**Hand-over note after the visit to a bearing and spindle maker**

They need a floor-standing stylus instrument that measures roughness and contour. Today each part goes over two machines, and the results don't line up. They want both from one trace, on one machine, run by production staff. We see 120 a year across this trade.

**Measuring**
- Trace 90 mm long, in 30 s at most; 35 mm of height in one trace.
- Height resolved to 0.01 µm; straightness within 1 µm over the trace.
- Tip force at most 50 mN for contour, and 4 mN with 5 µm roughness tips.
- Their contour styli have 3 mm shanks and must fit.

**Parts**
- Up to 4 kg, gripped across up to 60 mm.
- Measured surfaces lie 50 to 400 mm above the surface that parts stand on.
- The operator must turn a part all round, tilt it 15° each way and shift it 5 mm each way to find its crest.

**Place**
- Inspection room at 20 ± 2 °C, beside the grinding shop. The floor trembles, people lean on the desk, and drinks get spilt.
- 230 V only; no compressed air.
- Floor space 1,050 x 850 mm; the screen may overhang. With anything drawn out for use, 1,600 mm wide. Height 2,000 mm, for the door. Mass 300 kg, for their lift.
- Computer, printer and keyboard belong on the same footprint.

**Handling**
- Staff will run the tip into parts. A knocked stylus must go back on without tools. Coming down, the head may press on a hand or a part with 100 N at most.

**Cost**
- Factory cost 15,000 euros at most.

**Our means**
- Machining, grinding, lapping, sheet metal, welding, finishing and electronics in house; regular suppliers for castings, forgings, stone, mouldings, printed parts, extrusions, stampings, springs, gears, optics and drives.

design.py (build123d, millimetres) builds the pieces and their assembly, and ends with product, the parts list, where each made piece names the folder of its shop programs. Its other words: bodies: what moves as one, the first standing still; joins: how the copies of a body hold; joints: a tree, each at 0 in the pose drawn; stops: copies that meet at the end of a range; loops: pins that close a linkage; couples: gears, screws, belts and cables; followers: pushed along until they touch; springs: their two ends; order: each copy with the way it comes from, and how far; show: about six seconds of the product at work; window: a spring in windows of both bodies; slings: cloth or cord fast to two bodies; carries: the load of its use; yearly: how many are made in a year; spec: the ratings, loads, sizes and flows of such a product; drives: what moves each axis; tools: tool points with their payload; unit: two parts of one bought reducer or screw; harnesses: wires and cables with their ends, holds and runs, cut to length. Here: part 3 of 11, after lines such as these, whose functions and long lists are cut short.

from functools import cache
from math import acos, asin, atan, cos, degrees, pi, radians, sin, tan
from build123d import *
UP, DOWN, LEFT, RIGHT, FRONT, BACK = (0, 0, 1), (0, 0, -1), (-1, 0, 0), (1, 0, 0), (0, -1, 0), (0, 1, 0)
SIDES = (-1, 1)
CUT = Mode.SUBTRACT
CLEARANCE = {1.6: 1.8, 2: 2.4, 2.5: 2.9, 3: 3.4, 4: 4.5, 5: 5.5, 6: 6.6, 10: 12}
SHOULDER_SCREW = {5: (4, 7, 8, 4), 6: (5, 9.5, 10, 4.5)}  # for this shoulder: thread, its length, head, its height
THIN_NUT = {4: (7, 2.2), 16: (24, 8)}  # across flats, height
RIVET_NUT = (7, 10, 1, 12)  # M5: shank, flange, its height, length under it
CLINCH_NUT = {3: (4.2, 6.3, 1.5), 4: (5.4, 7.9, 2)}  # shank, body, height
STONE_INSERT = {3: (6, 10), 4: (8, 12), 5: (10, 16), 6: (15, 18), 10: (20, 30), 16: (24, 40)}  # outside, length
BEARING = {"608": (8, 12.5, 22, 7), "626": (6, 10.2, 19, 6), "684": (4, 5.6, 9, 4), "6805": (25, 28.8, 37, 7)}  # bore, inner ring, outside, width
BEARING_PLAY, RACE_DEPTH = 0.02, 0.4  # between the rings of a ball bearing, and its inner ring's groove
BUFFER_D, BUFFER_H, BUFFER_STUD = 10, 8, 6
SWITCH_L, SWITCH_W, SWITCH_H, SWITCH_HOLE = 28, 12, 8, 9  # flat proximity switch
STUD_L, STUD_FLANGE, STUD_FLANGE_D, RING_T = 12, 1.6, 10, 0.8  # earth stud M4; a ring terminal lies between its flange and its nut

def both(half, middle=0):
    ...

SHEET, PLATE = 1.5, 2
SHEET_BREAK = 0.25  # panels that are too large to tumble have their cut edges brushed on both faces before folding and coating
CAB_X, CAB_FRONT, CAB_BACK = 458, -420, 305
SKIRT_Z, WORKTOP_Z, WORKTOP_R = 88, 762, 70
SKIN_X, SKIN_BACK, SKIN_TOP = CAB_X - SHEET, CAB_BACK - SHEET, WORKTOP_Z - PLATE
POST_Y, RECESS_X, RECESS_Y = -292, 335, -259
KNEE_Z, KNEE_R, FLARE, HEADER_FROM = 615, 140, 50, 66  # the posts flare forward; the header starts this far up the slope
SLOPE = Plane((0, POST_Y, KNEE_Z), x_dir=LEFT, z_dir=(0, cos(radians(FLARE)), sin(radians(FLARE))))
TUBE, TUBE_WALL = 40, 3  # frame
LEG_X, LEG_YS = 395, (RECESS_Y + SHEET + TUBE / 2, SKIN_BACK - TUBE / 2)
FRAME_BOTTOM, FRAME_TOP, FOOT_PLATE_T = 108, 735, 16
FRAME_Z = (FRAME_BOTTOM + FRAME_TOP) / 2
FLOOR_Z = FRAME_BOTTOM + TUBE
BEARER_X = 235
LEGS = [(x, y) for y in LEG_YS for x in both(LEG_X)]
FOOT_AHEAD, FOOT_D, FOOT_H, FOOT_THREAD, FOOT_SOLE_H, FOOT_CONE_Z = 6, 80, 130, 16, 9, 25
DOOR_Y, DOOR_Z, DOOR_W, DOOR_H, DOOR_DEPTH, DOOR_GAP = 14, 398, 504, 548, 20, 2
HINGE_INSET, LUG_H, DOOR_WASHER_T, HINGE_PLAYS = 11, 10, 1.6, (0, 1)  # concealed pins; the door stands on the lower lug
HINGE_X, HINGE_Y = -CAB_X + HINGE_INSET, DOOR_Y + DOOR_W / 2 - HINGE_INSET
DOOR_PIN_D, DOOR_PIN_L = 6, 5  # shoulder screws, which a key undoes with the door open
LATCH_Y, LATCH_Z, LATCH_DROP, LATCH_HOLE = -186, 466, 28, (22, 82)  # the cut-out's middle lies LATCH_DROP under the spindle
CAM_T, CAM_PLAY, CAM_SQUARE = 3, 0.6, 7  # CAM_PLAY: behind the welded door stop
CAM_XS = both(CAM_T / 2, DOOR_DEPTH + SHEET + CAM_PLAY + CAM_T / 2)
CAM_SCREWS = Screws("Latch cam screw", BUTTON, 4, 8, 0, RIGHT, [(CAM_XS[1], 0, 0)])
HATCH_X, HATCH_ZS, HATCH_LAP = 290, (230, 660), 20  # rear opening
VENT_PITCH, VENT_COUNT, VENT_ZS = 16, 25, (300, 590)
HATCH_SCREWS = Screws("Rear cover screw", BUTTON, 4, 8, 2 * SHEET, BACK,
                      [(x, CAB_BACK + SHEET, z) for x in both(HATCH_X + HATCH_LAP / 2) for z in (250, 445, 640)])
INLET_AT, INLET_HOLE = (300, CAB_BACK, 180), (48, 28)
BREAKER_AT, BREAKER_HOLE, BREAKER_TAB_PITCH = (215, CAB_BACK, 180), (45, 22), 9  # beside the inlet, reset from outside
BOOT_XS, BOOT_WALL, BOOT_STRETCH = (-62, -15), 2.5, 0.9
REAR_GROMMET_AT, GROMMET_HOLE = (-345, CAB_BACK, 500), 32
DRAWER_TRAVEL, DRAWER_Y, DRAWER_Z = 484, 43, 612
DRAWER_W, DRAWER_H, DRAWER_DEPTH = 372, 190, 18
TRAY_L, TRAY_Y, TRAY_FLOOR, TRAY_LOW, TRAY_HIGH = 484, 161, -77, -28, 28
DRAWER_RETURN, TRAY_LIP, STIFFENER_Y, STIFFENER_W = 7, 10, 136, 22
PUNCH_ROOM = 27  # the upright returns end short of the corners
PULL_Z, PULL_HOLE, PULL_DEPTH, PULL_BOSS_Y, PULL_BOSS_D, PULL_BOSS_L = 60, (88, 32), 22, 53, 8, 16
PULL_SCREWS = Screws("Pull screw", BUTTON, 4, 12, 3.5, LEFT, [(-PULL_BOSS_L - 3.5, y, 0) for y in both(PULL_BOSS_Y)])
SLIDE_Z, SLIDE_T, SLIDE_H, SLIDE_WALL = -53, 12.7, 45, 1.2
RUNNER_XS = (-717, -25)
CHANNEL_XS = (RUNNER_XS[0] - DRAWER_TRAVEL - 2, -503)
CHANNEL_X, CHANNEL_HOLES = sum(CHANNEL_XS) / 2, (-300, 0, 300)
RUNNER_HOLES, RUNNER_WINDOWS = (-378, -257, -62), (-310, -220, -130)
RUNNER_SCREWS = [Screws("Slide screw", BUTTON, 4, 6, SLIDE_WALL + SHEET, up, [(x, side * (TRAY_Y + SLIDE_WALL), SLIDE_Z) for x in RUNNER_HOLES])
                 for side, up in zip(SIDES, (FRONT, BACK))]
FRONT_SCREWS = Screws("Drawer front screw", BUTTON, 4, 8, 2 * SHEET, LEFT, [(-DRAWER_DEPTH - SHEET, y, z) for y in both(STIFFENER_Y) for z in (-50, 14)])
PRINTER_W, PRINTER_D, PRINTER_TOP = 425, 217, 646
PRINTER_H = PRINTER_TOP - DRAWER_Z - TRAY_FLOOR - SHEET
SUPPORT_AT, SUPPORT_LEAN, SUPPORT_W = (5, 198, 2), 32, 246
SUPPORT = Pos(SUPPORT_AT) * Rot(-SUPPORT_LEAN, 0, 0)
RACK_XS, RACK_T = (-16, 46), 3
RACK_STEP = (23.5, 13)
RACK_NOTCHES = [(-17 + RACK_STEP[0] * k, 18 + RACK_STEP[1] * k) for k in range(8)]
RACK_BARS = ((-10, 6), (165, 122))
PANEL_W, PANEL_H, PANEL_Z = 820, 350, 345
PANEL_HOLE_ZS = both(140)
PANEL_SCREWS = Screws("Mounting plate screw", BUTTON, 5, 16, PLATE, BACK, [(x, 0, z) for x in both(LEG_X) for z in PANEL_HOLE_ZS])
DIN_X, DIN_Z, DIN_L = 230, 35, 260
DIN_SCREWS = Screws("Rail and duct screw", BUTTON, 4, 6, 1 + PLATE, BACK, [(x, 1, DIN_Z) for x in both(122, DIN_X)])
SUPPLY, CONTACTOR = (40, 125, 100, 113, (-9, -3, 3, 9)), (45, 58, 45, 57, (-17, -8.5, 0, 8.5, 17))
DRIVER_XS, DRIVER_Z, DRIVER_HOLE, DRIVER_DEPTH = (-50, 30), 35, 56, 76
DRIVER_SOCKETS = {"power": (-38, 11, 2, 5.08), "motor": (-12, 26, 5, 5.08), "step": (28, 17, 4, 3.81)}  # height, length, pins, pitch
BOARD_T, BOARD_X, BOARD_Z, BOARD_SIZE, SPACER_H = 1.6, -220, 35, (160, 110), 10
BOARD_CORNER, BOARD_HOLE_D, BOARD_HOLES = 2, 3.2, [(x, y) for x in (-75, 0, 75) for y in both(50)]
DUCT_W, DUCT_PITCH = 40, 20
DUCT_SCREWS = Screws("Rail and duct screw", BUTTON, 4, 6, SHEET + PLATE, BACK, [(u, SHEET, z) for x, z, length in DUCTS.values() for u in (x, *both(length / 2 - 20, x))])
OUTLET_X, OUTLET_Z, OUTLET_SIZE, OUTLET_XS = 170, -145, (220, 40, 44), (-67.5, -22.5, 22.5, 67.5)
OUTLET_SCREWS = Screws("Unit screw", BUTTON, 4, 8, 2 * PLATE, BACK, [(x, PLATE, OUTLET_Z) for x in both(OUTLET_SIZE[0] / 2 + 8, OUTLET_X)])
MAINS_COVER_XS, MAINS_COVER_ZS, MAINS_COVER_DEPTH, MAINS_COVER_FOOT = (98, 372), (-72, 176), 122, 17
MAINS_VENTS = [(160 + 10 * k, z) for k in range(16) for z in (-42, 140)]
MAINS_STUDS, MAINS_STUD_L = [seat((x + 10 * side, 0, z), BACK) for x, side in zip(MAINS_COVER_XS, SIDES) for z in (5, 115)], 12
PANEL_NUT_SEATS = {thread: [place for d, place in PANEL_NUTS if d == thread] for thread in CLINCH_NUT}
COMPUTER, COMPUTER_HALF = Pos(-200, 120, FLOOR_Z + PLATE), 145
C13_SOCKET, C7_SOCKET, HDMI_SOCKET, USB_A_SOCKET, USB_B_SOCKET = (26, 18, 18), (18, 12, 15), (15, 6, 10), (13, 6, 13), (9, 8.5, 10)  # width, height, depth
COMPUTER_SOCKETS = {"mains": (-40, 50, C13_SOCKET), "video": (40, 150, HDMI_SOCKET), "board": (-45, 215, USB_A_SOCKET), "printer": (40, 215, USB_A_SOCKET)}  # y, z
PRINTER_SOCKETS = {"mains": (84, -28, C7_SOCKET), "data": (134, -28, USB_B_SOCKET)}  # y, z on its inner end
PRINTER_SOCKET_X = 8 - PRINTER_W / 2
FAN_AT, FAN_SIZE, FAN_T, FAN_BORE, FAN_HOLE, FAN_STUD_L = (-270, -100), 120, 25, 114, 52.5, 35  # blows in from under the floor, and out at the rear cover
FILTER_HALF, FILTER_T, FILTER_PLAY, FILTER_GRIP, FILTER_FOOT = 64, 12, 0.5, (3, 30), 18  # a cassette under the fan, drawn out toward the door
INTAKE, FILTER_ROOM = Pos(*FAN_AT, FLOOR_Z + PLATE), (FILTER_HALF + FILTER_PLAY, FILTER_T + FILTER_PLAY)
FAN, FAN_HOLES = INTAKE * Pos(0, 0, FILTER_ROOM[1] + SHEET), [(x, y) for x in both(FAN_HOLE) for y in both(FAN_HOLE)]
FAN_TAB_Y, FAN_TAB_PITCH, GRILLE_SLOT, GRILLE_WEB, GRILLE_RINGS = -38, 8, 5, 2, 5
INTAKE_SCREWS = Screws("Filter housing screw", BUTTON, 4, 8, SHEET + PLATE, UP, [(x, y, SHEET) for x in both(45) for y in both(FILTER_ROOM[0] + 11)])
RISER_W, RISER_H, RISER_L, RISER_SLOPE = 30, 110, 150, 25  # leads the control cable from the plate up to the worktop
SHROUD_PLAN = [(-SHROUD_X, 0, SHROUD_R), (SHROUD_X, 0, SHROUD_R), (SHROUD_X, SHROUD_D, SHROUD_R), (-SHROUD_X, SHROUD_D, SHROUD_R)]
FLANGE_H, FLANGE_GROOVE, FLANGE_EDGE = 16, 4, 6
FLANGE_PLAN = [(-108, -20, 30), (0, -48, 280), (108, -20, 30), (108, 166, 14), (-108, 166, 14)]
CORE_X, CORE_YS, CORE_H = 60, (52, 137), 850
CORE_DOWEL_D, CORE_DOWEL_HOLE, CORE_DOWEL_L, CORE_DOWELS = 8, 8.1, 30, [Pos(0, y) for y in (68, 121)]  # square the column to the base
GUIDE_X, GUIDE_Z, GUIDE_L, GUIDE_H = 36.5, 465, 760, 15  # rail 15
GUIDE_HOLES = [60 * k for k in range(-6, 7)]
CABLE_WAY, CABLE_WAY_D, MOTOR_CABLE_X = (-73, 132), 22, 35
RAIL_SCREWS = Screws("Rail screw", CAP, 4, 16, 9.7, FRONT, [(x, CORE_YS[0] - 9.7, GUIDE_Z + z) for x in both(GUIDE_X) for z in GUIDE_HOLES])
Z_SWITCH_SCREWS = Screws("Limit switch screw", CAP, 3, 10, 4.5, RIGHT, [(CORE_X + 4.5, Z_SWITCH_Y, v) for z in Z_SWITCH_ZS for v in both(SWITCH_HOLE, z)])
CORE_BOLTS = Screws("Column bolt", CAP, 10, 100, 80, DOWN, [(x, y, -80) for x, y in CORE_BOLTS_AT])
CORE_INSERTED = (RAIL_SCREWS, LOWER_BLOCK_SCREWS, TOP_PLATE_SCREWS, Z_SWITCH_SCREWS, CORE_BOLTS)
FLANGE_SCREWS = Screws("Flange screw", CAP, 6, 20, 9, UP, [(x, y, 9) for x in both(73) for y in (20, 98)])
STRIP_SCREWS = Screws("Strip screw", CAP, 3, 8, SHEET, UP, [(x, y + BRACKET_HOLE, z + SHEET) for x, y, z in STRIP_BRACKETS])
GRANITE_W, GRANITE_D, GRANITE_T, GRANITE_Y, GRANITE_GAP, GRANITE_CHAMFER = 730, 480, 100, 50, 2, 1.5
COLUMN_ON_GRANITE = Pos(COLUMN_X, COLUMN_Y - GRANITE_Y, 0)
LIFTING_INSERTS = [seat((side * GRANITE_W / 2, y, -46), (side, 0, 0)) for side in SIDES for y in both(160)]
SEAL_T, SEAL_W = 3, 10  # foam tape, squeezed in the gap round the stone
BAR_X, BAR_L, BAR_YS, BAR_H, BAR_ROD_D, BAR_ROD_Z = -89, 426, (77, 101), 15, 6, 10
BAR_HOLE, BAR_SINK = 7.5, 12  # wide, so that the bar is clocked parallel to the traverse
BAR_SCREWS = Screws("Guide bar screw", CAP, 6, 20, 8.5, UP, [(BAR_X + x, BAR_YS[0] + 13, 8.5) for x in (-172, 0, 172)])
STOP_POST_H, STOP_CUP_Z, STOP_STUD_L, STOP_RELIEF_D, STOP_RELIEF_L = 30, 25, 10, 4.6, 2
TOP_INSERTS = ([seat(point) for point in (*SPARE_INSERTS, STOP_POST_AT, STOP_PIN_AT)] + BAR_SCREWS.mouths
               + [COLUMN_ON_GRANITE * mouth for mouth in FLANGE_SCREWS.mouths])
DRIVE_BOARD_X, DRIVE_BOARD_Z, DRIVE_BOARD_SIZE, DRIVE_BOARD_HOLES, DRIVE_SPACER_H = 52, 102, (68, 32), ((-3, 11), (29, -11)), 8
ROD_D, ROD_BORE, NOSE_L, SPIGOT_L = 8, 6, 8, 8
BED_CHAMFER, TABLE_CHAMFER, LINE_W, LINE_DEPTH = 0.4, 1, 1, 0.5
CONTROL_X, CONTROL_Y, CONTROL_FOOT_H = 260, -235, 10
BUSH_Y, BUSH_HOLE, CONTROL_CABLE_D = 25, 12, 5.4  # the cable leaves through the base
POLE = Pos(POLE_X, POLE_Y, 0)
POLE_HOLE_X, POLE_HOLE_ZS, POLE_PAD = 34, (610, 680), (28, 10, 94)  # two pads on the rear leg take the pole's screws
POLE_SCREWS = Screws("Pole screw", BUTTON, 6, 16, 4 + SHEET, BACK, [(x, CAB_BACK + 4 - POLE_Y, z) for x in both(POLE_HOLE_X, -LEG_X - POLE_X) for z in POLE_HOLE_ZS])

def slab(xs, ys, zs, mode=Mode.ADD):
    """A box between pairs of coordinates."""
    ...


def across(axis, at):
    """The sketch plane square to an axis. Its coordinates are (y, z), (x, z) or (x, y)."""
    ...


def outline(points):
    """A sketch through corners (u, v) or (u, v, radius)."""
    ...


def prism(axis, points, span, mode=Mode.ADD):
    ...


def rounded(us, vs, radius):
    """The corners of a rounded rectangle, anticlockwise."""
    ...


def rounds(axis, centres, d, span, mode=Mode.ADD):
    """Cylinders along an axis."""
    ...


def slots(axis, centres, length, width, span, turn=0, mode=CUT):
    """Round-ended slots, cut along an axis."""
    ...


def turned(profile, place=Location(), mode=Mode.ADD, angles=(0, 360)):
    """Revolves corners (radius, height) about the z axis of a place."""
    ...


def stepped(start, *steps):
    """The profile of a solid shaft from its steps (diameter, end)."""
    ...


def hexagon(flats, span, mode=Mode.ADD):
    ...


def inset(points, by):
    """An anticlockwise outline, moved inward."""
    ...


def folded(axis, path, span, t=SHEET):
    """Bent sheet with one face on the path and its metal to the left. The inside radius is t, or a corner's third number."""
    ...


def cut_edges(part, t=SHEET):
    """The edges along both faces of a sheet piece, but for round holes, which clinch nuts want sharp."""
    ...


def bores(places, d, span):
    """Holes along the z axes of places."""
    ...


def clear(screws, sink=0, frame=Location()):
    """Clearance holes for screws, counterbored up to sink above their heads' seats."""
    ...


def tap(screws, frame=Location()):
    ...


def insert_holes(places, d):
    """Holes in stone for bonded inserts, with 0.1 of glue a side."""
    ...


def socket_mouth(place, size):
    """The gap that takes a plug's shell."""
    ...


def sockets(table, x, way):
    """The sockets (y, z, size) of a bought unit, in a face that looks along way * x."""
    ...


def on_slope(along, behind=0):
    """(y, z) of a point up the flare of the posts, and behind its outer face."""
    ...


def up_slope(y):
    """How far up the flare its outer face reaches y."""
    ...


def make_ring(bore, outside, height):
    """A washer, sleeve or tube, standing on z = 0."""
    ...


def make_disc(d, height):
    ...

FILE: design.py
@cache
def make_earth_stud():
    with BuildPart() as stud:
        turned(stepped(0, (STUD_FLANGE_D, STUD_FLANGE), (4, STUD_L)))
    return stud.part


@cache
def make_earth_nut():
    with BuildPart() as nut:
        turned([(0, 0), (STUD_FLANGE_D / 2, 0), (STUD_FLANGE_D / 2, 0.8), (3.4, 1.6), (0, 1.6)])
        hexagon(THIN_NUT[4][0], (0, 4.5))
        Hole(2)
    return nut.part


@cache
def make_stone_insert(d):
    outside, length = STONE_INSERT[d]
    with BuildPart() as insert:
        rounds("z", [(0, 0)], outside, (-length, 0))
        rounds("z", [(0, 0)], d, (2 - length, 0), CUT)
    return insert.part


def ball_row(number, play, mode):
    """The room that a bearing's balls sweep."""
    bore, ring, outside, width = BEARING[number]
    pitch_r = (bore + outside) / 4
    with Locations((0, 0, width / 2)):
        Torus(pitch_r, pitch_r - ring / 2 + RACE_DEPTH + play, mode=mode)


@cache
def make_inner_ring(number):
    bore, ring, _, width = BEARING[number]
    with BuildPart() as inner:
        add(make_ring(bore, ring, width))
        ball_row(number, BEARING_PLAY / 2, CUT)
    return inner.part


@cache
def make_outer_ring(number):
    """The outer ring with its balls, and the shields set back from its faces."""
    bore, ring, outside, width = BEARING[number]
    with BuildPart() as outer:
        add(make_ring(ring + BEARING_PLAY, outside, width))
        ball_row(number, 0, Mode.ADD)
        for span in ((0, 0.3), (width - 0.3, width)):
            rounds("z", [(0, 0)], outside - (ring - bore), span, CUT)
    return outer.part


@cache
def make_buffer():
    with BuildPart() as buffer:
        turned(stepped(-BUFFER_STUD, (4, 0), (BUFFER_D, BUFFER_H)))
    return buffer.part


@cache
def make_spacer(length):
    """Hexagon spacer M3, male and female."""
    with BuildPart() as spacer:
        hexagon(5.5, (0, length))
        rounds("z", [(0, 0)], 3, (-6, 0))
        rounds("z", [(0, 0)], 3, (length - 6, length), CUT)
    return spacer.part


@cache
def make_limit_switch():
    with BuildPart() as switch:
        prism("z", rounded(both(SWITCH_L / 2), both(SWITCH_W / 2), 1.5), (0, SWITCH_H))
        holes = [(x, 0) for x in both(SWITCH_HOLE)]
        rounds("z", holes, CLEARANCE[3], (0, SWITCH_H), CUT)
        rounds("z", holes, 6, (Z_SWITCH_SCREWS.grip, SWITCH_H), CUT)
    return switch.part


def make_coupling(outside, length, first_bore, second_bore):
    """Slit coupling; each hub is split, and drawn shut by its own screw."""
    r, cut = outside / 2, 0.5
    with BuildPart() as coupling:
        turned(stepped(0, (outside, length)))
        turned(stepped(0, (first_bore, length / 2), (second_bore, length)), mode=CUT)
        for k in range(-2, 3):
            side = (-1) ** k
            slab((side * r, -side * r / 2), both(r), both(cut / 2, length * (0.5 + k / 10)), CUT)
        for z in (0.15 * length, 0.85 * length):
            slab((0, r), both(cut / 2), both(0.15 * length, z), CUT)
            screw = [(0.65 * r, z)]
            rounds("y", screw, r / 2, (-r, -r / 4), CUT)
            rounds("y", screw, 0.4 * r, (-r / 2, -r / 4))
            rounds("y", screw, r / 4, both(r / 4))
    return coupling.part


# ================================================================ Cabinet
def box_tube(axis, length, height=TUBE, wall=TUBE_WALL):
    section = rounded(both(TUBE / 2), both(height / 2), wall + 1)
    prism(axis, section, both(length / 2))
    prism(axis, inset(section, wall), both(length / 2), CUT)


@cache
def make_rear_leg():
    with BuildPart() as leg:
        box_tube("z", FRAME_TOP - FRAME_BOTTOM)
    return leg.part


@cache
def make_front_leg():
    """Takes the rivet nuts for the mounting plate."""
    with BuildPart() as leg:
        add(make_rear_leg())
        rounds("y", [(0, PANEL_Z + z - FRAME_Z) for z in PANEL_HOLE_ZS], RIVET_NUT[0], (0, TUBE), CUT)
    return leg.part


@cache
def make_long_rail():
    with BuildPart() as rail:
        box_tube("x", 2 * LEG_X - TUBE)
    return rail.part


@cache
def make_cross_rail():
    with BuildPart() as rail:
        box_tube("y", LEG_YS[1] - LEG_YS[0] - TUBE)
    return rail.part


def make_worktop_bearer():
    with BuildPart() as bearer:
        box_tube("x", 2 * BEARER_X, SKIN_TOP - FRAME_TOP, PLATE)
    return bearer.part


@cache
def make_foot_plate():
    with BuildPart() as plate:
        prism("z", rounded(both(TUBE / 2 + 5), (-TUBE / 2 - 8, TUBE / 2 - 1), 3), (-FOOT_PLATE_T, 0))
        rounds("z", [(0, -FOOT_AHEAD)], FOOT_THREAD, (-FOOT_PLATE_T, 0), CUT)
    return plate.part


@cache
def make_pole_pad():
    width, thickness, height = POLE_PAD
    with BuildPart() as pad:
        prism("y", rounded(both(width / 2), both(height / 2), 2), (-thickness, 0))
        rounds("y", [(0, z - sum(POLE_HOLE_ZS) / 2) for z in POLE_HOLE_ZS], POLE_SCREWS.d, (-thickness, 0), CUT)
    return pad.part


@cache
def make_foot():
    r = FOOT_D / 2
    with BuildPart() as foot:
        turned([(0, FOOT_SOLE_H), (r, FOOT_SOLE_H), (r, FOOT_SOLE_H + 3, 2), (r / 2, FOOT_CONE_Z, 4), (FOOT_THREAD / 2, FOOT_CONE_Z + 1),
                (FOOT_THREAD / 2, FOOT_H), (0, FOOT_H)])
        hexagon(17, (FOOT_CONE_Z, FOOT_CONE_Z + 9))
    return foot.part


@cache
def make_foot_sole():
    with BuildPart() as sole:
        turned([(0, 0), (FOOT_D / 2 - 1, 0, 2), (FOOT_D / 2 - 1, FOOT_SOLE_H), (0, FOOT_SOLE_H)])
    return sole.part


def make_floor_pan():
    with BuildPart() as pan:
        slab(both(LEG_X), LEG_YS, (FLOOR_Z, FLOOR_Z + PLATE))
        for x, y in LEGS:
            slab(both(TUBE / 2 + 6, x), both(TUBE / 2 + 6, y), (FLOOR_Z, FLOOR_Z + PLATE), CUT)
        bores([INTAKE], FAN_BORE, (-PLATE, 0))
        bores([INTAKE * mouth for mouth in INTAKE_SCREWS.mouths], CLINCH_NUT[4][0], (0, PLATE))
    return pan.part


def make_worktop(deburred=True):
    zs = (SKIN_TOP, WORKTOP_Z)
    with BuildPart() as top:
        prism("z", [(-CAB_X, CAB_FRONT, WORKTOP_R), (CAB_X, CAB_FRONT, WORKTOP_R), (CAB_X, CAB_BACK), (-CAB_X, CAB_BACK)], zs)
        prism("z", rounded(both(GRANITE_W / 2 + GRANITE_GAP), both(GRANITE_D / 2 + GRANITE_GAP, GRANITE_Y), 2), zs, CUT)
        rounds("z", [(CONTROL_X, CONTROL_Y + BUSH_Y)], GROMMET_HOLE, zs, CUT)  # for the control box's cable
        if deburred:
            chamfer(cut_edges(top.part, PLATE), SHEET_BREAK)
    return top.part


def side_panel(side, opening, deburred):
    """A side of the cabinet, with its lower edge folded in."""
    nose_y, bend_top = CAB_FRONT + WORKTOP_R, SKIRT_Z + 4
    lip = [(side * (CAB_X - 20), SKIRT_Z), (side * CAB_X, SKIRT_Z), (side * CAB_X, bend_top)]
    xs = (side * SKIN_X, side * CAB_X)
    with BuildPart() as panel:
        prism("x", [(CAB_BACK, bend_top), (CAB_BACK, SKIN_TOP), (nose_y, SKIN_TOP), on_slope(up_slope(nose_y)), (POST_Y, KNEE_Z, KNEE_R), (POST_Y, bend_top)], xs)
        folded("y", lip[::side], (POST_Y + SHEET, SKIN_BACK))
        prism("x", opening, xs, CUT)
        if deburred:
            chamfer(cut_edges(panel.part), SHEET_BREAK)
    return panel.part


def make_left_side(deburred=True):
    return side_panel(-1, rounded(both(DOOR_W / 2 + DOOR_GAP, DOOR_Y), both(DOOR_H / 2 + DOOR_GAP, DOOR_Z), 1), deburred)


def make_right_side(deburred=True):
    return side_panel(1, rounded(both(DRAWER_W / 2 + DOOR_GAP, DRAWER_Y), both(DRAWER_H / 2 + DOOR_GAP, DRAWER_Z), 1), deburred)


def make_front_skin(deburred=True):
    """Both posts and the sloping header, rolled from one sheet. The header's corners follow the apron."""
    top, corner_from = up_slope(CAB_FRONT + SHEET), up_slope(CAB_FRONT + WORKTOP_R)
    corner_x = CAB_X - WORKTOP_R
    with BuildPart() as skin:
        for side in SIDES:
            folded("x", [on_slope(HEADER_FROM), (POST_Y, KNEE_Z, KNEE_R), (POST_Y, SKIRT_Z)], (side * RECESS_X, side * SKIN_X))
        with BuildSketch(SLOPE):
            with Locations((0, HEADER_FROM)):
                Rectangle(2 * SKIN_X, corner_from - HEADER_FROM, align=(Align.CENTER, Align.MIN))
                Rectangle(2 * corner_x, top - HEADER_FROM, align=(Align.CENTER, Align.MIN))
            with Locations(*[(x, corner_from) for x in both(corner_x)]):
                Ellipse(WORKTOP_R - SHEET, top - corner_from)
            with Locations((0, HEADER_FROM)):
                Rectangle(2 * CAB_X, top, align=(Align.CENTER, Align.MAX), mode=CUT)
        extrude(amount=SHEET)
        if deburred:
            chamfer(cut_edges(skin.part), SHEET_BREAK)
    return skin.part


def make_apron(deburred=True):
    """The worktop's front edge, rolled round both corners; its lower edge follows the header."""
    nose_y = CAB_FRONT + WORKTOP_R
    with BuildPart() as room:
        prism("z", rounded(both(SKIN_X), (CAB_FRONT + SHEET, 0), WORKTOP_R - SHEET), (KNEE_Z, SKIN_TOP))
        split(bisect_by=SLOPE)
    inner_faces = [face for face in room.faces() if face.center().Y < nose_y and abs(face.normal_at().Z) < 0.01]
    with BuildPart() as apron:
        for face in inner_faces:
            thicken(face, SHEET)
        if deburred:
            chamfer(cut_edges(apron.part), SHEET_BREAK)
    return apron.part


@cache
def make_post_cheek():
    edge = on_slope(HEADER_FROM, SHEET)
    knee = (POST_Y + SHEET, KNEE_Z + SHEET * tan(radians(FLARE / 2)), KNEE_R + SHEET)
    with BuildPart() as cheek:
        prism("x", [(POST_Y + SHEET, SKIRT_Z), (RECESS_Y + SHEET, SKIRT_Z), (RECESS_Y + SHEET, edge[1]), edge, knee], both(SHEET / 2))
    return cheek.part


def make_recess_panel(deburred=True):
    y, z = on_slope(HEADER_FROM, SHEET)
    with BuildPart() as panel:
        folded("x", [(y, z - SHEET), (RECESS_Y, z - SHEET), (RECESS_Y, SKIRT_Z)], both(RECESS_X))
        if deburred:
            chamfer(cut_edges(panel.part), SHEET_BREAK)
    return panel.part


def make_back_panel(deburred=True):
    ys = (SKIN_BACK, CAB_BACK)
    with BuildPart() as panel:
        slab(both(SKIN_X), ys, (SKIRT_Z, SKIN_TOP))
        prism("y", rounded(both(HATCH_X), HATCH_ZS, 10), ys, CUT)
        for (x, _, z), (width, height) in ((INLET_AT, INLET_HOLE), (BREAKER_AT, BREAKER_HOLE)):
            slab(both(width / 2, x), ys, both(height / 2, z), CUT)
        rounds("y", [REAR_GROMMET_AT[::2]], GROMMET_HOLE, ys, CUT)
        bores(HATCH_SCREWS.mouths, CLINCH_NUT[4][0], (0, SHEET))
        clear(POLE_SCREWS, frame=POLE)
        if deburred:
            chamfer(cut_edges(panel.part), SHEET_BREAK)
    return panel.part


def make_rear_cover(deburred=True):
    ys = (CAB_BACK, CAB_BACK + SHEET)
    with BuildPart() as cover:
        prism("y", rounded(both(HATCH_X + HATCH_LAP), (HATCH_ZS[0] - HATCH_LAP, HATCH_ZS[1] + HATCH_LAP), 6), ys)
        slots("y", [(VENT_PITCH * (k - VENT_COUNT // 2), z) for k in range(VENT_COUNT) for z in VENT_ZS], 60, 4, ys, turn=90)
        clear(HATCH_SCREWS)
        if deburred:
            chamfer(cut_edges(cover.part), SHEET_BREAK)
    return cover.part


def pan(width, height, depth):
    """A panel with four flanges, whose outer face lies on x = 0. depth is signed."""
    way = 1 if depth > 0 else -1
    for axis, half, other in (("z", width / 2, height / 2), ("y", height / 2, width / 2)):
        folded(axis, [(depth, half), (0, half), (0, -half), (depth, -half)][::way], both(other - 2 * SHEET))


def make_door(deburred=True):
    with BuildPart() as door:
        pan(DOOR_W, DOOR_H, DOOR_DEPTH)
        rounds("z", [(HINGE_INSET, HINGE_Y - DOOR_Y)], DOOR_PIN_D + 0.3, both(DOOR_H), CUT)
        slab((0, SHEET), both(LATCH_HOLE[0] / 2, LATCH_Y - DOOR_Y), both(LATCH_HOLE[1] / 2, LATCH_Z - LATCH_DROP - DOOR_Z), CUT)
        if deburred:
            chamfer([edge for edge in cut_edges(door.part) if edge.length > 2 * DOOR_DEPTH], SHEET_BREAK)
    return door.part


@cache
def make_hinge_lug():
    with BuildPart() as lug:
        prism("z", [(SHEET - HINGE_INSET, -9), (8, -9, 3), (8, 9, 3), (SHEET - HINGE_INSET, 9)], both(LUG_H / 2))
        Hole(SHOULDER_SCREW[DOOR_PIN_D][0] / 2)
    return lug.part


def make_door_stop():
    """The door shuts on this angle, and the latch's cam turns behind it."""
    x, y = DOOR_DEPTH + SHEET, -DOOR_W / 2 - 6
    with BuildPart() as stop:
        folded("z", [(SHEET, y), (x, y), (x, y + 20)], both(DOOR_H / 2 - 10))
    return stop.part


def snap_body(hole, depth, middle=0):
    """The body of a snap-in fitting, through a panel whose outer face is x = 0, with a barb behind each upright edge. depth is signed."""
    way, (half_y, half_z) = (1 if depth > 0 else -1), (size / 2 - 0.1 for size in hole)
    slab((0, depth), both(half_y), both(half_z, middle))
    prism("z", [(way * SHEET, -half_y - 0.7), (way * 6, -half_y), (way * 6, half_y), (way * SHEET, half_y + 0.7)], both(half_z / 2, middle))


def make_latch_body():
    with BuildPart() as body:
        prism("x", rounded(both(15), both(47, -LATCH_DROP), 12), (-2, 0))
        snap_body(LATCH_HOLE, CAM_XS[0] - 0.05, -LATCH_DROP)
        rounds("x", [(0, 0)], 10.1, both(30), CUT)
    return body.part


def make_latch_lever():
    with BuildPart() as lever:
        prism("x", rounded(both(9), (-62, 11), 8), (-5, -2.05))
        rounds("x", [(0, 0)], 10, (-3, CAM_XS[0]))
        slab(CAM_XS, both(CAM_SQUARE / 2), both(CAM_SQUARE / 2))
        slab((-5, -4), both(0.8), both(4), CUT)
        tap(CAM_SCREWS)
    return lever.part


def make_latch_cam():
    with BuildPart() as cam:
        prism("x", rounded((-48, 8), both(8), 4), CAM_XS)
        slab(CAM_XS, both(CAM_SQUARE / 2), both(CAM_SQUARE / 2), CUT)
    return cam.part


@cache
def make_grommet(panel):
    """Open grommet for a panel that lies under z = 0."""
    r = GROMMET_HOLE / 2
    with BuildPart() as grommet:
        turned([(r - 3, -panel - 2), (r + 2, -panel - 2), (r + 2, -panel), (r, -panel), (r, 0), (r + 2, 0), (r + 2, 2), (r - 3, 2)])
    return grommet.part


def make_mains_inlet():
    """C14 inlet with switch, fuse and filter; it faces +x."""
    with BuildPart() as inlet:
        prism("x", rounded(both(26), both(16), 2), (0, 2.5))
        snap_body(INLET_HOLE, -40)
        prism("x", [(-21, -9), (4, -9), (4, 4), (-1, 9), (-16, 9), (-21, 4)], (-15, 2.5), CUT)
        slab((2.5, 6), (10, 21), both(9))
    return inlet.part


def make_breaker():
    """Two-pole rocker breaker that snaps into the back panel; it faces +x."""
    with BuildPart() as breaker:
        prism("x", rounded(*(both(size / 2 + 2) for size in BREAKER_HOLE), 2), (0, 2.5))
        snap_body(BREAKER_HOLE, -40)
        prism("z", [(2.5, -13), (3.5, -13), (4.5, 0), (8.5, 13), (2.5, 13)], both(8))
    return breaker.part


def boot_for(hole, outlet):
    """Stretched over the back of a snap-in unit and its receptacles; drawn at its free size."""
    half_w, half_h = (size / 2 - BOOT_STRETCH for size in hole)
    with BuildPart() as boot:
        prism("x", rounded(both(half_w + BOOT_WALL), both(half_h + BOOT_WALL), 2), BOOT_XS)
        slab((BOOT_XS[0] + SHEET, BOOT_XS[1]), both(half_w), both(half_h), CUT)
        slots("x", [(0, 0)], outlet, 10, BOOT_XS)
    return boot.part


def make_inlet_boot():
    return boot_for(INLET_HOLE, 32)


def make_breaker_boot():
    return boot_for(BREAKER_HOLE, 38)


# ---------------------------------------------------------------- Drawer and what lies in it
@cache
def make_slide_carrier():
    """Hangs from the upper cross rails; origin on the slide's axis, on the face that takes it."""
    top = FRAME_TOP - TUBE - DRAWER_Z - SLIDE_Z
    with BuildPart() as carrier:
        folded("x", [(25, top), (0, top), (0, -28)], both((CHANNEL_XS[1] - CHANNEL_XS[0]) / 2), PLATE)
        rounds("y", [(x, 0) for x in CHANNEL_HOLES], CLINCH_NUT[4][0], (0, PLATE), CUT)
    return carrier.part


@cache
def make_slide_channel():
    """The fixed member; y = 0 is the tray's side."""
    web = SLIDE_T - SLIDE_WALL
    with BuildPart() as channel:
        slab(CHANNEL_XS, (2, SLIDE_T), both(SLIDE_H / 2))
        slab((CHANNEL_XS[0] + 2, CHANNEL_XS[1]), (3, web), both(SLIDE_H / 2 - SLIDE_WALL), CUT)
        slab((CHANNEL_XS[0] + 2, CHANNEL_XS[1]), (2, 3), both(18.5), CUT)
        slab((RUNNER_XS[0] + 4, RUNNER_XS[0] + 8), (9.5, web), (6, 10))  # out stop
        rounds("y", [(CHANNEL_X + x, 0) for x in CHANNEL_HOLES], CLEARANCE[4], (web, SLIDE_T), CUT)
    return channel.part


@cache
def make_slide_runner():
    """The moving members with their ball cage."""
    start, end = RUNNER_XS
    with BuildPart() as runner:
        prism("y", rounded(RUNNER_XS, both(13), 4), (0, 8))
        slab((start, -340), (0.5, 9), both(18))
        slab((start, start + 210), (3.05, 9), both(SLIDE_H / 2 - SLIDE_WALL - 0.05))
        slab((start, end - 4), (SLIDE_WALL, 9), both(5.5), CUT)
        slab((-340, end - 4), (SLIDE_WALL, 9), both(10.5), CUT)
        slab((start, start + 4), (9, 11), (6, 10))  # out stop
        rounds("y", [(x + spare, 0) for x in RUNNER_HOLES for spare in (0, 9)], CLEARANCE[4], (0, SLIDE_WALL), CUT)
        slots("y", [(x - 19, 0) for x in RUNNER_HOLES], 11, CLEARANCE[4], (0, SLIDE_WALL))
        rounds("y", [(CHANNEL_X + CHANNEL_HOLES[-1], 0)], 10, (0, SLIDE_WALL), CUT)
        for x in RUNNER_WINDOWS:
            prism("y", rounded(both(10, x), both(7), 1), (0, SLIDE_WALL), CUT)
        prism("y", rounded((end - 16, end - 3), both(9), 2), (SLIDE_WALL, 8))  # end buffer
    return runner.part


def make_drawer_tray(deburred=True):
    """Low at the near side, where the printer puts out its sheets."""
    xs = (-DRAWER_DEPTH - TRAY_L, -DRAWER_DEPTH)
    with BuildPart() as tray:
        folded("x", [(-TRAY_Y - TRAY_LIP, TRAY_LOW), (-TRAY_Y, TRAY_LOW), (-TRAY_Y, TRAY_FLOOR), (TRAY_Y, TRAY_FLOOR), (TRAY_Y, TRAY_HIGH)],
               (xs[0] + 2 * SHEET, xs[1] - 2 * SHEET))
        folded("y", [(xs[0], TRAY_LOW), (xs[0], TRAY_FLOOR), (xs[1], TRAY_FLOOR), (xs[1], TRAY_HIGH)], both(TRAY_Y - 2 * SHEET))
        clear(FRONT_SCREWS)
        for screws in RUNNER_SCREWS:
            bores(screws.mouths, CLINCH_NUT[4][0], (0, SHEET))
        if deburred:
            chamfer([edge for edge in cut_edges(tray.part) if edge.length > TRAY_Y], SHEET_BREAK)
    return tray.part


def make_drawer_front(deburred=True):
    """A pan whose four flanges are turned in."""
    half_y, half_z = DRAWER_W / 2, DRAWER_H / 2
    with BuildPart() as front:
        pan(DRAWER_W, DRAWER_H, 2 * SHEET - DRAWER_DEPTH)
        for axis, half, reach in (("z", half_y, half_z - PUNCH_ROOM), ("y", half_z, half_y - 2 * SHEET)):
            edge = [(-DRAWER_DEPTH, DRAWER_RETURN - half), (-DRAWER_DEPTH, -half), (0, -half)]
            folded(axis, edge + [(x, -v) for x, v in edge[::-1]], both(reach))
        slab((-SHEET, 0), both(PULL_HOLE[0] / 2), both(PULL_HOLE[1] / 2, PULL_Z), CUT)
        rounds("x", [(y, PULL_Z) for y in both(PULL_BOSS_Y)], PULL_BOSS_D + 0.5, (-SHEET, 0), CUT)
        if deburred:
            chamfer([edge for edge in cut_edges(front.part) if edge.length > DRAWER_DEPTH], SHEET_BREAK)
    return front.part


@cache
def make_drawer_stiffener():
    """An upright channel in the front, to which the tray is screwed."""
    half = STIFFENER_W / 2
    with BuildPart() as stiffener:
        folded("z", [(-SHEET, half), (-DRAWER_DEPTH, half), (-DRAWER_DEPTH, -half), (-SHEET, -half)], both(DRAWER_H / 2 - DRAWER_RETURN - 0.5))
        rounds("x", [(0, z) for _, _, z in FRONT_SCREWS.points[:2]], CLINCH_NUT[4][0], (-DRAWER_DEPTH, 0), CUT)
    return stiffener.part


def make_drawer_pull():
    half_y, half_z = (size / 2 - 0.2 for size in PULL_HOLE)
    bosses = [(y, 0) for y in both(PULL_BOSS_Y)]
    with BuildPart() as pull:
        prism("x", rounded(both(PULL_BOSS_Y + 7), both(half_z + 5), 4), (0, 1.5))
        slab((-PULL_DEPTH, 0), both(half_y), both(half_z))
        prism("x", rounded(both(half_y - 3), both(half_z - 3), 4), (2 - PULL_DEPTH, 1.5), CUT)
        rounds("x", bosses, PULL_BOSS_D, (-PULL_BOSS_L, 0))
        rounds("x", bosses, PULL_SCREWS.d, (-PULL_BOSS_L, -4), CUT)
    return pull.part


def make_pull_clamp():
    """A cup over the pull's back; two screws draw its rim onto the sheet."""
    half_y, half_z = (size / 2 for size in PULL_HOLE)
    with BuildPart() as clamp:
        prism("x", rounded(both(half_y + 2), both(half_z + 2), 3), (-PULL_DEPTH - 3, -SHEET))
        fillet(clamp.edges().group_by(Axis.X)[0], 2)
        slots("x", [(0, 0)], 2 * PULL_BOSS_Y + 12, 12, (-PULL_BOSS_L - PULL_SCREWS.grip, -PULL_BOSS_L), mode=Mode.ADD)
        slab((-PULL_DEPTH - 1, 0), both(half_y), both(half_z), CUT)
        clear(PULL_SCREWS)
    return clamp.part


def make_printer():
    with BuildPart() as printer:
        for z, draft in ((-PRINTER_H, 9), (0, 0)):
            with BuildSketch(Plane.XY.offset(z)):
                with Locations((0, PRINTER_D / 2)):
                    RectangleRounded(PRINTER_W - 2 * draft, PRINTER_D - 2 * draft, 18)
        loft()
        fillet(printer.edges().group_by(Axis.Z)[-1], 4)
        prism("y", rounded((-107, 149), (-85, -13), 4), (0, 22), CUT)  # output bay
        slab((-97, 139), (0, 90), (-85, -68), CUT)
        rounds("y", [(143, -62)], 5, (0, 30), CUT)  # for a case screw
        prism("x", rounded((60, 160), (-45, -12), 3), (-PRINTER_W, PRINTER_SOCKET_X), CUT)  # socket bay
        sockets(PRINTER_SOCKETS, PRINTER_SOCKET_X, -1)
        with Locations(SUPPORT * Pos(0, -1.5, 0)):  # paper slot
            Box(SUPPORT_W - 20, 7, 40, mode=CUT)
        for side in SIDES:
            rounds("x", [SUPPORT_AT[1:]], 10, both(3, SUPPORT_AT[0] + side * (SUPPORT_W / 2 + 3.1)))
        rounds("x", [SUPPORT_AT[1:]], 4.1, both(SUPPORT_W / 2 + 5, SUPPORT_AT[0]), CUT)
    return printer.part


def make_paper_support():
    half = SUPPORT_W / 2
    with BuildPart() as support:
        prism("y", [(-half, 0), (half, 0), (half, 165, 22), (-half, 165, 22)], both(1.5))
        rounds("x", [(0, 0)], 4, both(half + 4.9))
    return support.part


def make_paper():
    with BuildPart() as paper:
        slab(both(105), (-4.9, -2), (-20, 220))
    return paper.part

def make_manual_bag():
    """A bag of papers that lies in the tray, in front of the printer."""
    rows = ((-190, 40, 0), (-120, 62, 4), (-40, 52, -3), (40, 66, 3), (120, 60, -2), (190, 68, 2))  # x, height, lean
    with BuildPart() as bag:
        loft([across("x", x) * outline([(-36, 0), (36, 0), (36, height + lean, 5), (-36, height - 8 - lean, 5)]).face() for x, height, lean in rows])
    return bag.part


@cache
def make_rack_side():
    lip, half, vee = 1, RACK_STEP[0] / 2, ROD_D / 2 / sin(radians(45))
    stairs = [(y + dy, z + lip) for y, z in RACK_NOTCHES for dy in both(half)]
    with BuildPart() as side:
        prism("x", [(stairs[0][0], 0), *stairs, (stairs[-1][0], 132, 3), (174, 132, 3), (174, 0)], both(RACK_T / 2))
        prism("x", [(45, 12, 5), (160, 12, 5), (160, 85, 5)], both(RACK_T), CUT)
        for y, z in RACK_NOTCHES:
            prism("x", [(y, z - vee, 1), (y + vee + lip, z + lip), (y - vee - lip, z + lip)], both(RACK_T), CUT)
        for y, z in RACK_BARS:
            slab(both(RACK_T), both(RACK_T / 2, y), both(3, z), CUT)
    return side.part


@cache
def make_rack_bar():
    with BuildPart() as bar:
        Box(RACK_XS[1] - RACK_XS[0] + 24, RACK_T, 6)
    return bar.part


# ---------------------------------------------------------------- Electrics and computer
def make_mounting_plate():
    with BuildPart() as plate:
        prism("y", rounded(both(PANEL_W / 2), both(PANEL_H / 2), 5), (-PLATE, 0))
        clear(PANEL_SCREWS)
        bores(MAINS_STUDS, 4, (-PLATE, 0))
        for d, places in PANEL_NUT_SEATS.items():
            bores(places, CLINCH_NUT[d][0], (-PLATE, 0))
    return plate.part


def make_mains_cover():
    """Screwed over all that carries 230 V on the plate, so that the computer's bay is safe to reach into; its roof sheds drips."""
    (left, right), (bottom, top), face = MAINS_COVER_XS, MAINS_COVER_ZS, MAINS_COVER_DEPTH
    with BuildPart() as cover:
        folded("z", [(left - MAINS_COVER_FOOT, 0), (left, 0), (left, face), (right, face), (right, 0), (right + MAINS_COVER_FOOT, 0)], (bottom + 10, top - 4))
        folded("x", [(-PLATE, top), (face, top), (face, bottom), (DUCT_W + 4, bottom)], (left + 4, right - 4))
        slab((right - 5, right + MAINS_COVER_FOOT), (0, 20), (bottom, -15), CUT)  # for the earth stud
        bores(MAINS_STUDS, 5, (0, SHEET))
        slots("y", MAINS_VENTS, 30, 4, (face, face + SHEET), turn=90)
    return cover.part


def make_din_rail():
    """Top-hat rail 35 x 7.5."""
    half = [(0, 13.5), (6.5, 13.5), (6.5, 17.5), (7.5, 17.5), (7.5, 12.5), (1, 12.5)]
    with BuildPart() as rail:
        prism("x", half + [(y, -z) for y, z in half[::-1]], both(DIN_L / 2))
        clear(DIN_SCREWS, frame=Pos(-DIN_X, 0, -DIN_Z))
    return rail.part


@cache
def make_rail_unit(width, height, shoulder, depth, clamps):
    """A housing that snaps on the top-hat rail, with its clamp screws sunk in the shoulders above and below its nose."""
    with BuildPart() as unit:
        slab(both(width / 2), (4, shoulder), both(height / 2))
        slab(both(width / 2), (shoulder, depth), both(height / 2 - 16))
        slab(both(width), (6.5, 7.5), both(17.55), CUT)
        slab(both(width), (4, 6.5), both(16.9), CUT)
        if clamps:
            rounds("y", [(x, z) for x in clamps for z in both(height / 2 - 7)], 4.4, (shoulder - 4, shoulder), CUT)
    return unit.part


def make_power_supply():
    width, height, shoulder, _, _ = SUPPLY
    with BuildPart() as supply:
        add(make_rail_unit(*SUPPLY))
        for z in both(height / 2):
            slots("z", [(0, y) for y in range(14, shoulder - 20, 8)], width - 10, 3, both(2, z))
    return supply.part


@cache
def make_stepper_driver():
    floor = DRIVER_DEPTH - 8.5
    with BuildPart() as driver:
        slab(both(17), (0, 3), both(DRIVER_HOLE + 5))
        slab(both(17), (3, DRIVER_DEPTH), both(DRIVER_HOLE - 7))
        for z, length, pins, pitch in DRIVER_SOCKETS.values():
            slab(both(4.5), (floor, DRIVER_DEPTH), both(length / 2, z), CUT)
            rounds("y", [(0, z + (k - (pins - 1) / 2) * pitch) for k in range(pins)], 1, (floor, DRIVER_DEPTH - 1))
        with Locations(*[(-14, 14 + 9 * k, 0) for k in range(7)]):
            Box(6, 5, 2 * DRIVER_HOLE, mode=CUT)
        rounds("y", [(0, z) for z in both(DRIVER_HOLE)], CLEARANCE[4], (0, 3), CUT)
    return driver.part


def make_wire_duct(x, z, length):
    """Slotted; its lid snaps into the grooves along its fingers."""
    with BuildPart() as duct:
        slab(both(length / 2, x), (0, DUCT_W), both(DUCT_W / 2, z))
        slab(both(length / 2, x), (SHEET, DUCT_W), both(DUCT_W / 2 - SHEET, z), CUT)
        for edge in both(DUCT_W / 2, z):
            slab(both(length / 2, x), (DUCT_W - 3.5, DUCT_W - 2), both(0.6, edge), CUT)
        with Locations((x, DUCT_W / 2 + 8, z)):
            with GridLocations(DUCT_PITCH, 0, (length - 1) // (2 * DUCT_PITCH) * 2 + 1, 1):
                Box(10, DUCT_W, DUCT_W, mode=CUT)
        clear(DUCT_SCREWS)
    return duct.part


def make_duct_lid(x, z, length):
    half = [(0, 0.05), (-2, 0.05), (-2, -0.5), (-3.4, 0.05), (-3.4, 1.2), (1.2, 1.2)]
    with BuildPart() as lid:
        prism("x", [(DUCT_W + y, z + side * (DUCT_W / 2 + out)) for side in SIDES for y, out in half[::side]], both(length / 2, x))
    return lid.part


def make_outlet_strip():
    """Four C13 outlets, for computer, monitor, printer and a spare."""
    length, depth, height = OUTLET_SIZE
    with BuildPart() as strip:
        prism("x", [(0, -height / 2), (depth, -height / 2, 4), (depth, height / 2, 4), (0, height / 2)], both(length / 2))
        prism("y", rounded(both(length / 2 + 16), both(10), 3), (0, PLATE))
        for x in OUTLET_XS:
            socket_mouth(Plane((x, depth, 0), x_dir=RIGHT, z_dir=BACK).location, C13_SOCKET)
        clear(OUTLET_SCREWS, frame=Pos(-OUTLET_X, 0, -OUTLET_Z))
    return strip.part


def bare_board(size, holes):
    with BuildPart() as board:
        with BuildSketch():
            RectangleRounded(*size, BOARD_CORNER)
            with Locations(*holes):
                Circle(BOARD_HOLE_D / 2, mode=CUT)
        extrude(amount=BOARD_T)
    return board.part


def make_main_board():
    return bare_board(BOARD_SIZE, BOARD_HOLES)


def make_drive_board():
    return bare_board(DRIVE_BOARD_SIZE, DRIVE_BOARD_HOLES)


def make_computer():
    """A tower whose front, with buttons and USB sockets, looks at the door."""
    front = -COMPUTER_HALF
    with BuildPart() as computer:
        prism("x", rounded(both(73), (5, 345), 5), both(COMPUTER_HALF))
        rounds("z", [(x, y) for x in both(115) for y in both(50)], 20, (0, 5))
        rounds("x", [(35, 310)], 14, (front - 1.5, front))
        rounds("x", [(10, 310)], 7, (front - 1, front))
        sockets({y: (y, 310, USB_A_SOCKET) for y in (-45, -20)}, front, -1)
        slots("x", [(0, 40 + 12 * k) for k in range(12)], 110, 4, (front, front + 2))
        slots("x", [(0, 255 + 12 * k) for k in range(7)], 90, 4, (COMPUTER_HALF - 2, COMPUTER_HALF))
        sockets(COMPUTER_SOCKETS, COMPUTER_HALF, 1)
    return computer.part


def make_cable_riser():
    with BuildPart() as riser:
        with BuildSketch(Plane.XZ):
            Rectangle(RISER_W, RISER_H, align=(Align.CENTER, Align.MIN))
            with Locations(Rot(0, 0, RISER_SLOPE) * Pos(-RISER_L / 2, 0)):
                SlotCenterToCenter(RISER_L, RISER_W)
        extrude(amount=-PLATE)
    return riser.part


def fan_plate(thickness):
    """The outline and holes of a 120 fan."""
    prism("z", rounded(both(FAN_SIZE / 2), both(FAN_SIZE / 2), 6), (0, thickness))
    rounds("z", FAN_HOLES, CLEARANCE[4], (0, thickness), CUT)


def make_fan():
    """Frame, struts and impeller; two tabs at a corner take the leads."""
    with BuildPart() as fan:
        fan_plate(FAN_T)
        rounds("z", [(0, 0)], FAN_BORE, (0, FAN_T), CUT)
        rounds("z", [(0, 0)], 42, (2, FAN_T))
        with Locations((0, 0, FAN_T - 1.5)), PolarLocations(39, 4, start_angle=45):
            Box(40, 4, 3)
        with Locations((0, 0, 11.5)), PolarLocations(35, 7):
            Box(37, 24, 1.2, rotation=(35, 0, 0))
        slab((FAN_SIZE / 2 - 8, FAN_SIZE / 2), both(8, FAN_TAB_Y), both(5, FAN_T / 2), CUT)
        for y in both(FAN_TAB_PITCH / 2, FAN_TAB_Y):
            slab((FAN_SIZE / 2 - 8, FAN_SIZE / 2), both(1.4, y), both(0.25, FAN_T / 2))
    return fan.part


def make_fan_grille():
    """Rings of slots, too narrow for a finger, on a cross of webs."""
    with BuildPart() as grille:
        fan_plate(SHEET)
        with BuildSketch():
            for k in range(GRILLE_RINGS):
                radius = FAN_BORE / 2 - k * (GRILLE_SLOT + GRILLE_WEB)
                Circle(radius)
                Circle(radius - GRILLE_SLOT, mode=CUT)
            for turn in both(45):
                Rectangle(FAN_SIZE, 2 * GRILLE_WEB, rotation=turn, mode=CUT)
        extrude(amount=SHEET, mode=CUT)
    return grille.part


def make_filter_housing():
    """A hat over the hole in the floor, open toward the door: the fan stands on it, and the filter slides under it."""
    half, roof = FILTER_ROOM
    with BuildPart() as housing:
        folded("x", [(-half - FILTER_FOOT, 0), (-half, 0), (-half, roof), (half, roof), (half, 0), (half + FILTER_FOOT, 0)], (-FILTER_HALF, half - SHEET))
        folded("y", [(0, roof), (half + SHEET, roof), (half + SHEET, FILTER_PLAY)], both(half - 2))
        rounds("z", [(0, 0)], FAN_BORE, (roof, roof + SHEET), CUT)
        rounds("z", FAN_HOLES, 4, (roof, roof + SHEET), CUT)
        clear(INTAKE_SCREWS)
    return housing.part


def make_fan_filter():
    """A cassette whose washable mesh lies behind a grid; its grip stands up before the housing."""
    with BuildPart() as frame:
        prism("x", rounded(both(FILTER_HALF), (0, FILTER_T), 2), both(FILTER_HALF))
        slab(both(FILTER_HALF - 4), both(FILTER_HALF - 4), (0, FILTER_T - 2), CUT)
        with GridLocations(12, 12, 9, 9):
            Box(10, 10, 2 * FILTER_T, mode=CUT)
        prism("x", rounded(both(FILTER_HALF), (0, FILTER_GRIP[1]), 2), (-FILTER_HALF - FILTER_GRIP[0], -FILTER_HALF))
        slab((-FILTER_HALF - 18, -FILTER_HALF), both(20), (FILTER_GRIP[1] - FILTER_GRIP[0], FILTER_GRIP[1]))
    return frame.part


# ================================================================ Granite and guide bar
def make_granite_base():
    with BuildPart() as base:
        slab(both(GRANITE_W / 2), both(GRANITE_D / 2), (-GRANITE_T, 0))
        chamfer(base.edges().group_by(Axis.Z)[-1], GRANITE_CHAMFER)
        insert_holes(TOP_INSERTS, 6)
        insert_holes(LIFTING_INSERTS, 16)
        clear(CORE_BOLTS, GRANITE_T, COLUMN_ON_GRANITE * Pos(0, 0, PLATE))
        bores([COLUMN_ON_GRANITE * place for place in CORE_DOWELS], CORE_DOWEL_HOLE, (-CORE_DOWEL_L / 2, 0))
        bores([COLUMN_ON_GRANITE * Pos(CABLE_WAY)], CABLE_WAY_D, (-GRANITE_T, 0))
    return base.part


def make_stone_seal():
    """Keeps spills out of the cabinet, and is too soft to pass on a knock."""
    zs = (-SEAL_W, 0)
    with BuildPart() as seal:
        prism("z", rounded(both(GRANITE_W / 2 + SEAL_T), both(GRANITE_D / 2 + SEAL_T), SEAL_T), zs)
        slab(both(GRANITE_W / 2), both(GRANITE_D / 2), zs, CUT)
    return seal.part


def make_guide_bar():
    """The cross table is pushed against the steel rod in its front; a fine line runs along its top."""
    xs = both(BAR_L / 2, BAR_X)
    with BuildPart() as bar:
        slab(xs, BAR_YS, (0, BAR_H))
        slab(xs, (BAR_YS[0], BAR_YS[0] + 4), both(BAR_ROD_D / 2 + 0.025, BAR_ROD_Z), CUT)
        slab(xs, both(LINE_W / 2, BAR_SCREWS.points[0][1]), (BAR_H - LINE_DEPTH, BAR_H), CUT)
        bores(BAR_SCREWS.seats, BAR_HOLE, (-BAR_H, 0))
        bores(BAR_SCREWS.seats, BAR_SINK, (0, BAR_H))
    return bar.part


def make_guide_rod():
    return make_disc(BAR_ROD_D, BAR_L)


def stud_end():
    """The profile of an M6 stud under z = 0, with its chamfer and relief."""
    return [(0, -STOP_STUD_L), (2.3, -STOP_STUD_L), (3, 0.7 - STOP_STUD_L), (3, -STOP_RELIEF_L), (STOP_RELIEF_D / 2, -STOP_RELIEF_L), (STOP_RELIEF_D / 2, 0)]


def make_stop_post():
    with BuildPart() as post:
        turned(stud_end() + [(7.5, 0), (7.5, STOP_POST_H), (6, STOP_POST_H), (4.5, STOP_CUP_Z), (0, STOP_CUP_Z)])
    return post.part


def make_stop_pin():
    with BuildPart() as pin:
        turned(stud_end() + [(4.5, 0), (4.5, 3), (2.5, 3), (2.5, 31, 1.5), (0, 31)])
    return pin.part


# ================================================================ Column
def make_column_core():
    with BuildPart() as core:
        slab(both(CORE_X), CORE_YS, (0, CORE_H))
        for screws in CORE_INSERTED:
            insert_holes(screws.mouths, screws.d)
        bores(CORE_DOWELS, CORE_DOWEL_HOLE, (0, CORE_DOWEL_L / 2 + 1))
    return core.part


def make_foot_flange():
    with BuildPart() as flange:
        prism("z", FLANGE_PLAN, (0, FLANGE_H))
        fillet(flange.edges().group_by(Axis.Z)[-1], FLANGE_EDGE)
        with BuildSketch(Plane.XY.offset(FLANGE_H)):  # the shroud stands in this groove
            add(outline(inset(SHROUD_PLAN, -0.5)))
            add(outline(inset(SHROUD_PLAN, SHEET + 0.5)), mode=CUT)
        extrude(amount=-FLANGE_GROOVE, mode=CUT)
        prism("z", rounded(both(CORE_X + 2), (CORE_YS[0] - 2, CORE_YS[1] + 2), 5), (0, FLANGE_H), CUT)
        slots("z", [(CABLE_WAY[0] + 10, CABLE_WAY[1])], 40, CABLE_WAY_D, (0, FLANGE_H))
        clear(FLANGE_SCREWS, FLANGE_H)
        tap(STRIP_SCREWS)
    return flange.part


def rail_section(play=0):
    """Rail 15, its foot on y = 0 and its head toward -y."""
    half = [(7.5, 0), (7.5, -4.5), (5, -7), (5, -9), (7.5, -11), (7.5, -GUIDE_H - play)]
    return [(x + play, y) for x, y in half] + [(-x - play, y) for x, y in half[::-1]]


@cache
def make_guide_rail():
    holes = [(0, z) for z in GUIDE_HOLES]
    with BuildPart() as rail:
        prism("z", rail_section(), both(GUIDE_L / 2))
        rounds("y", holes, CLEARANCE[4], (-GUIDE_H, 0), CUT)
        rounds("y", holes, 7.5, (-GUIDE_H, -RAIL_SCREWS.grip), CUT)
    return rail.part
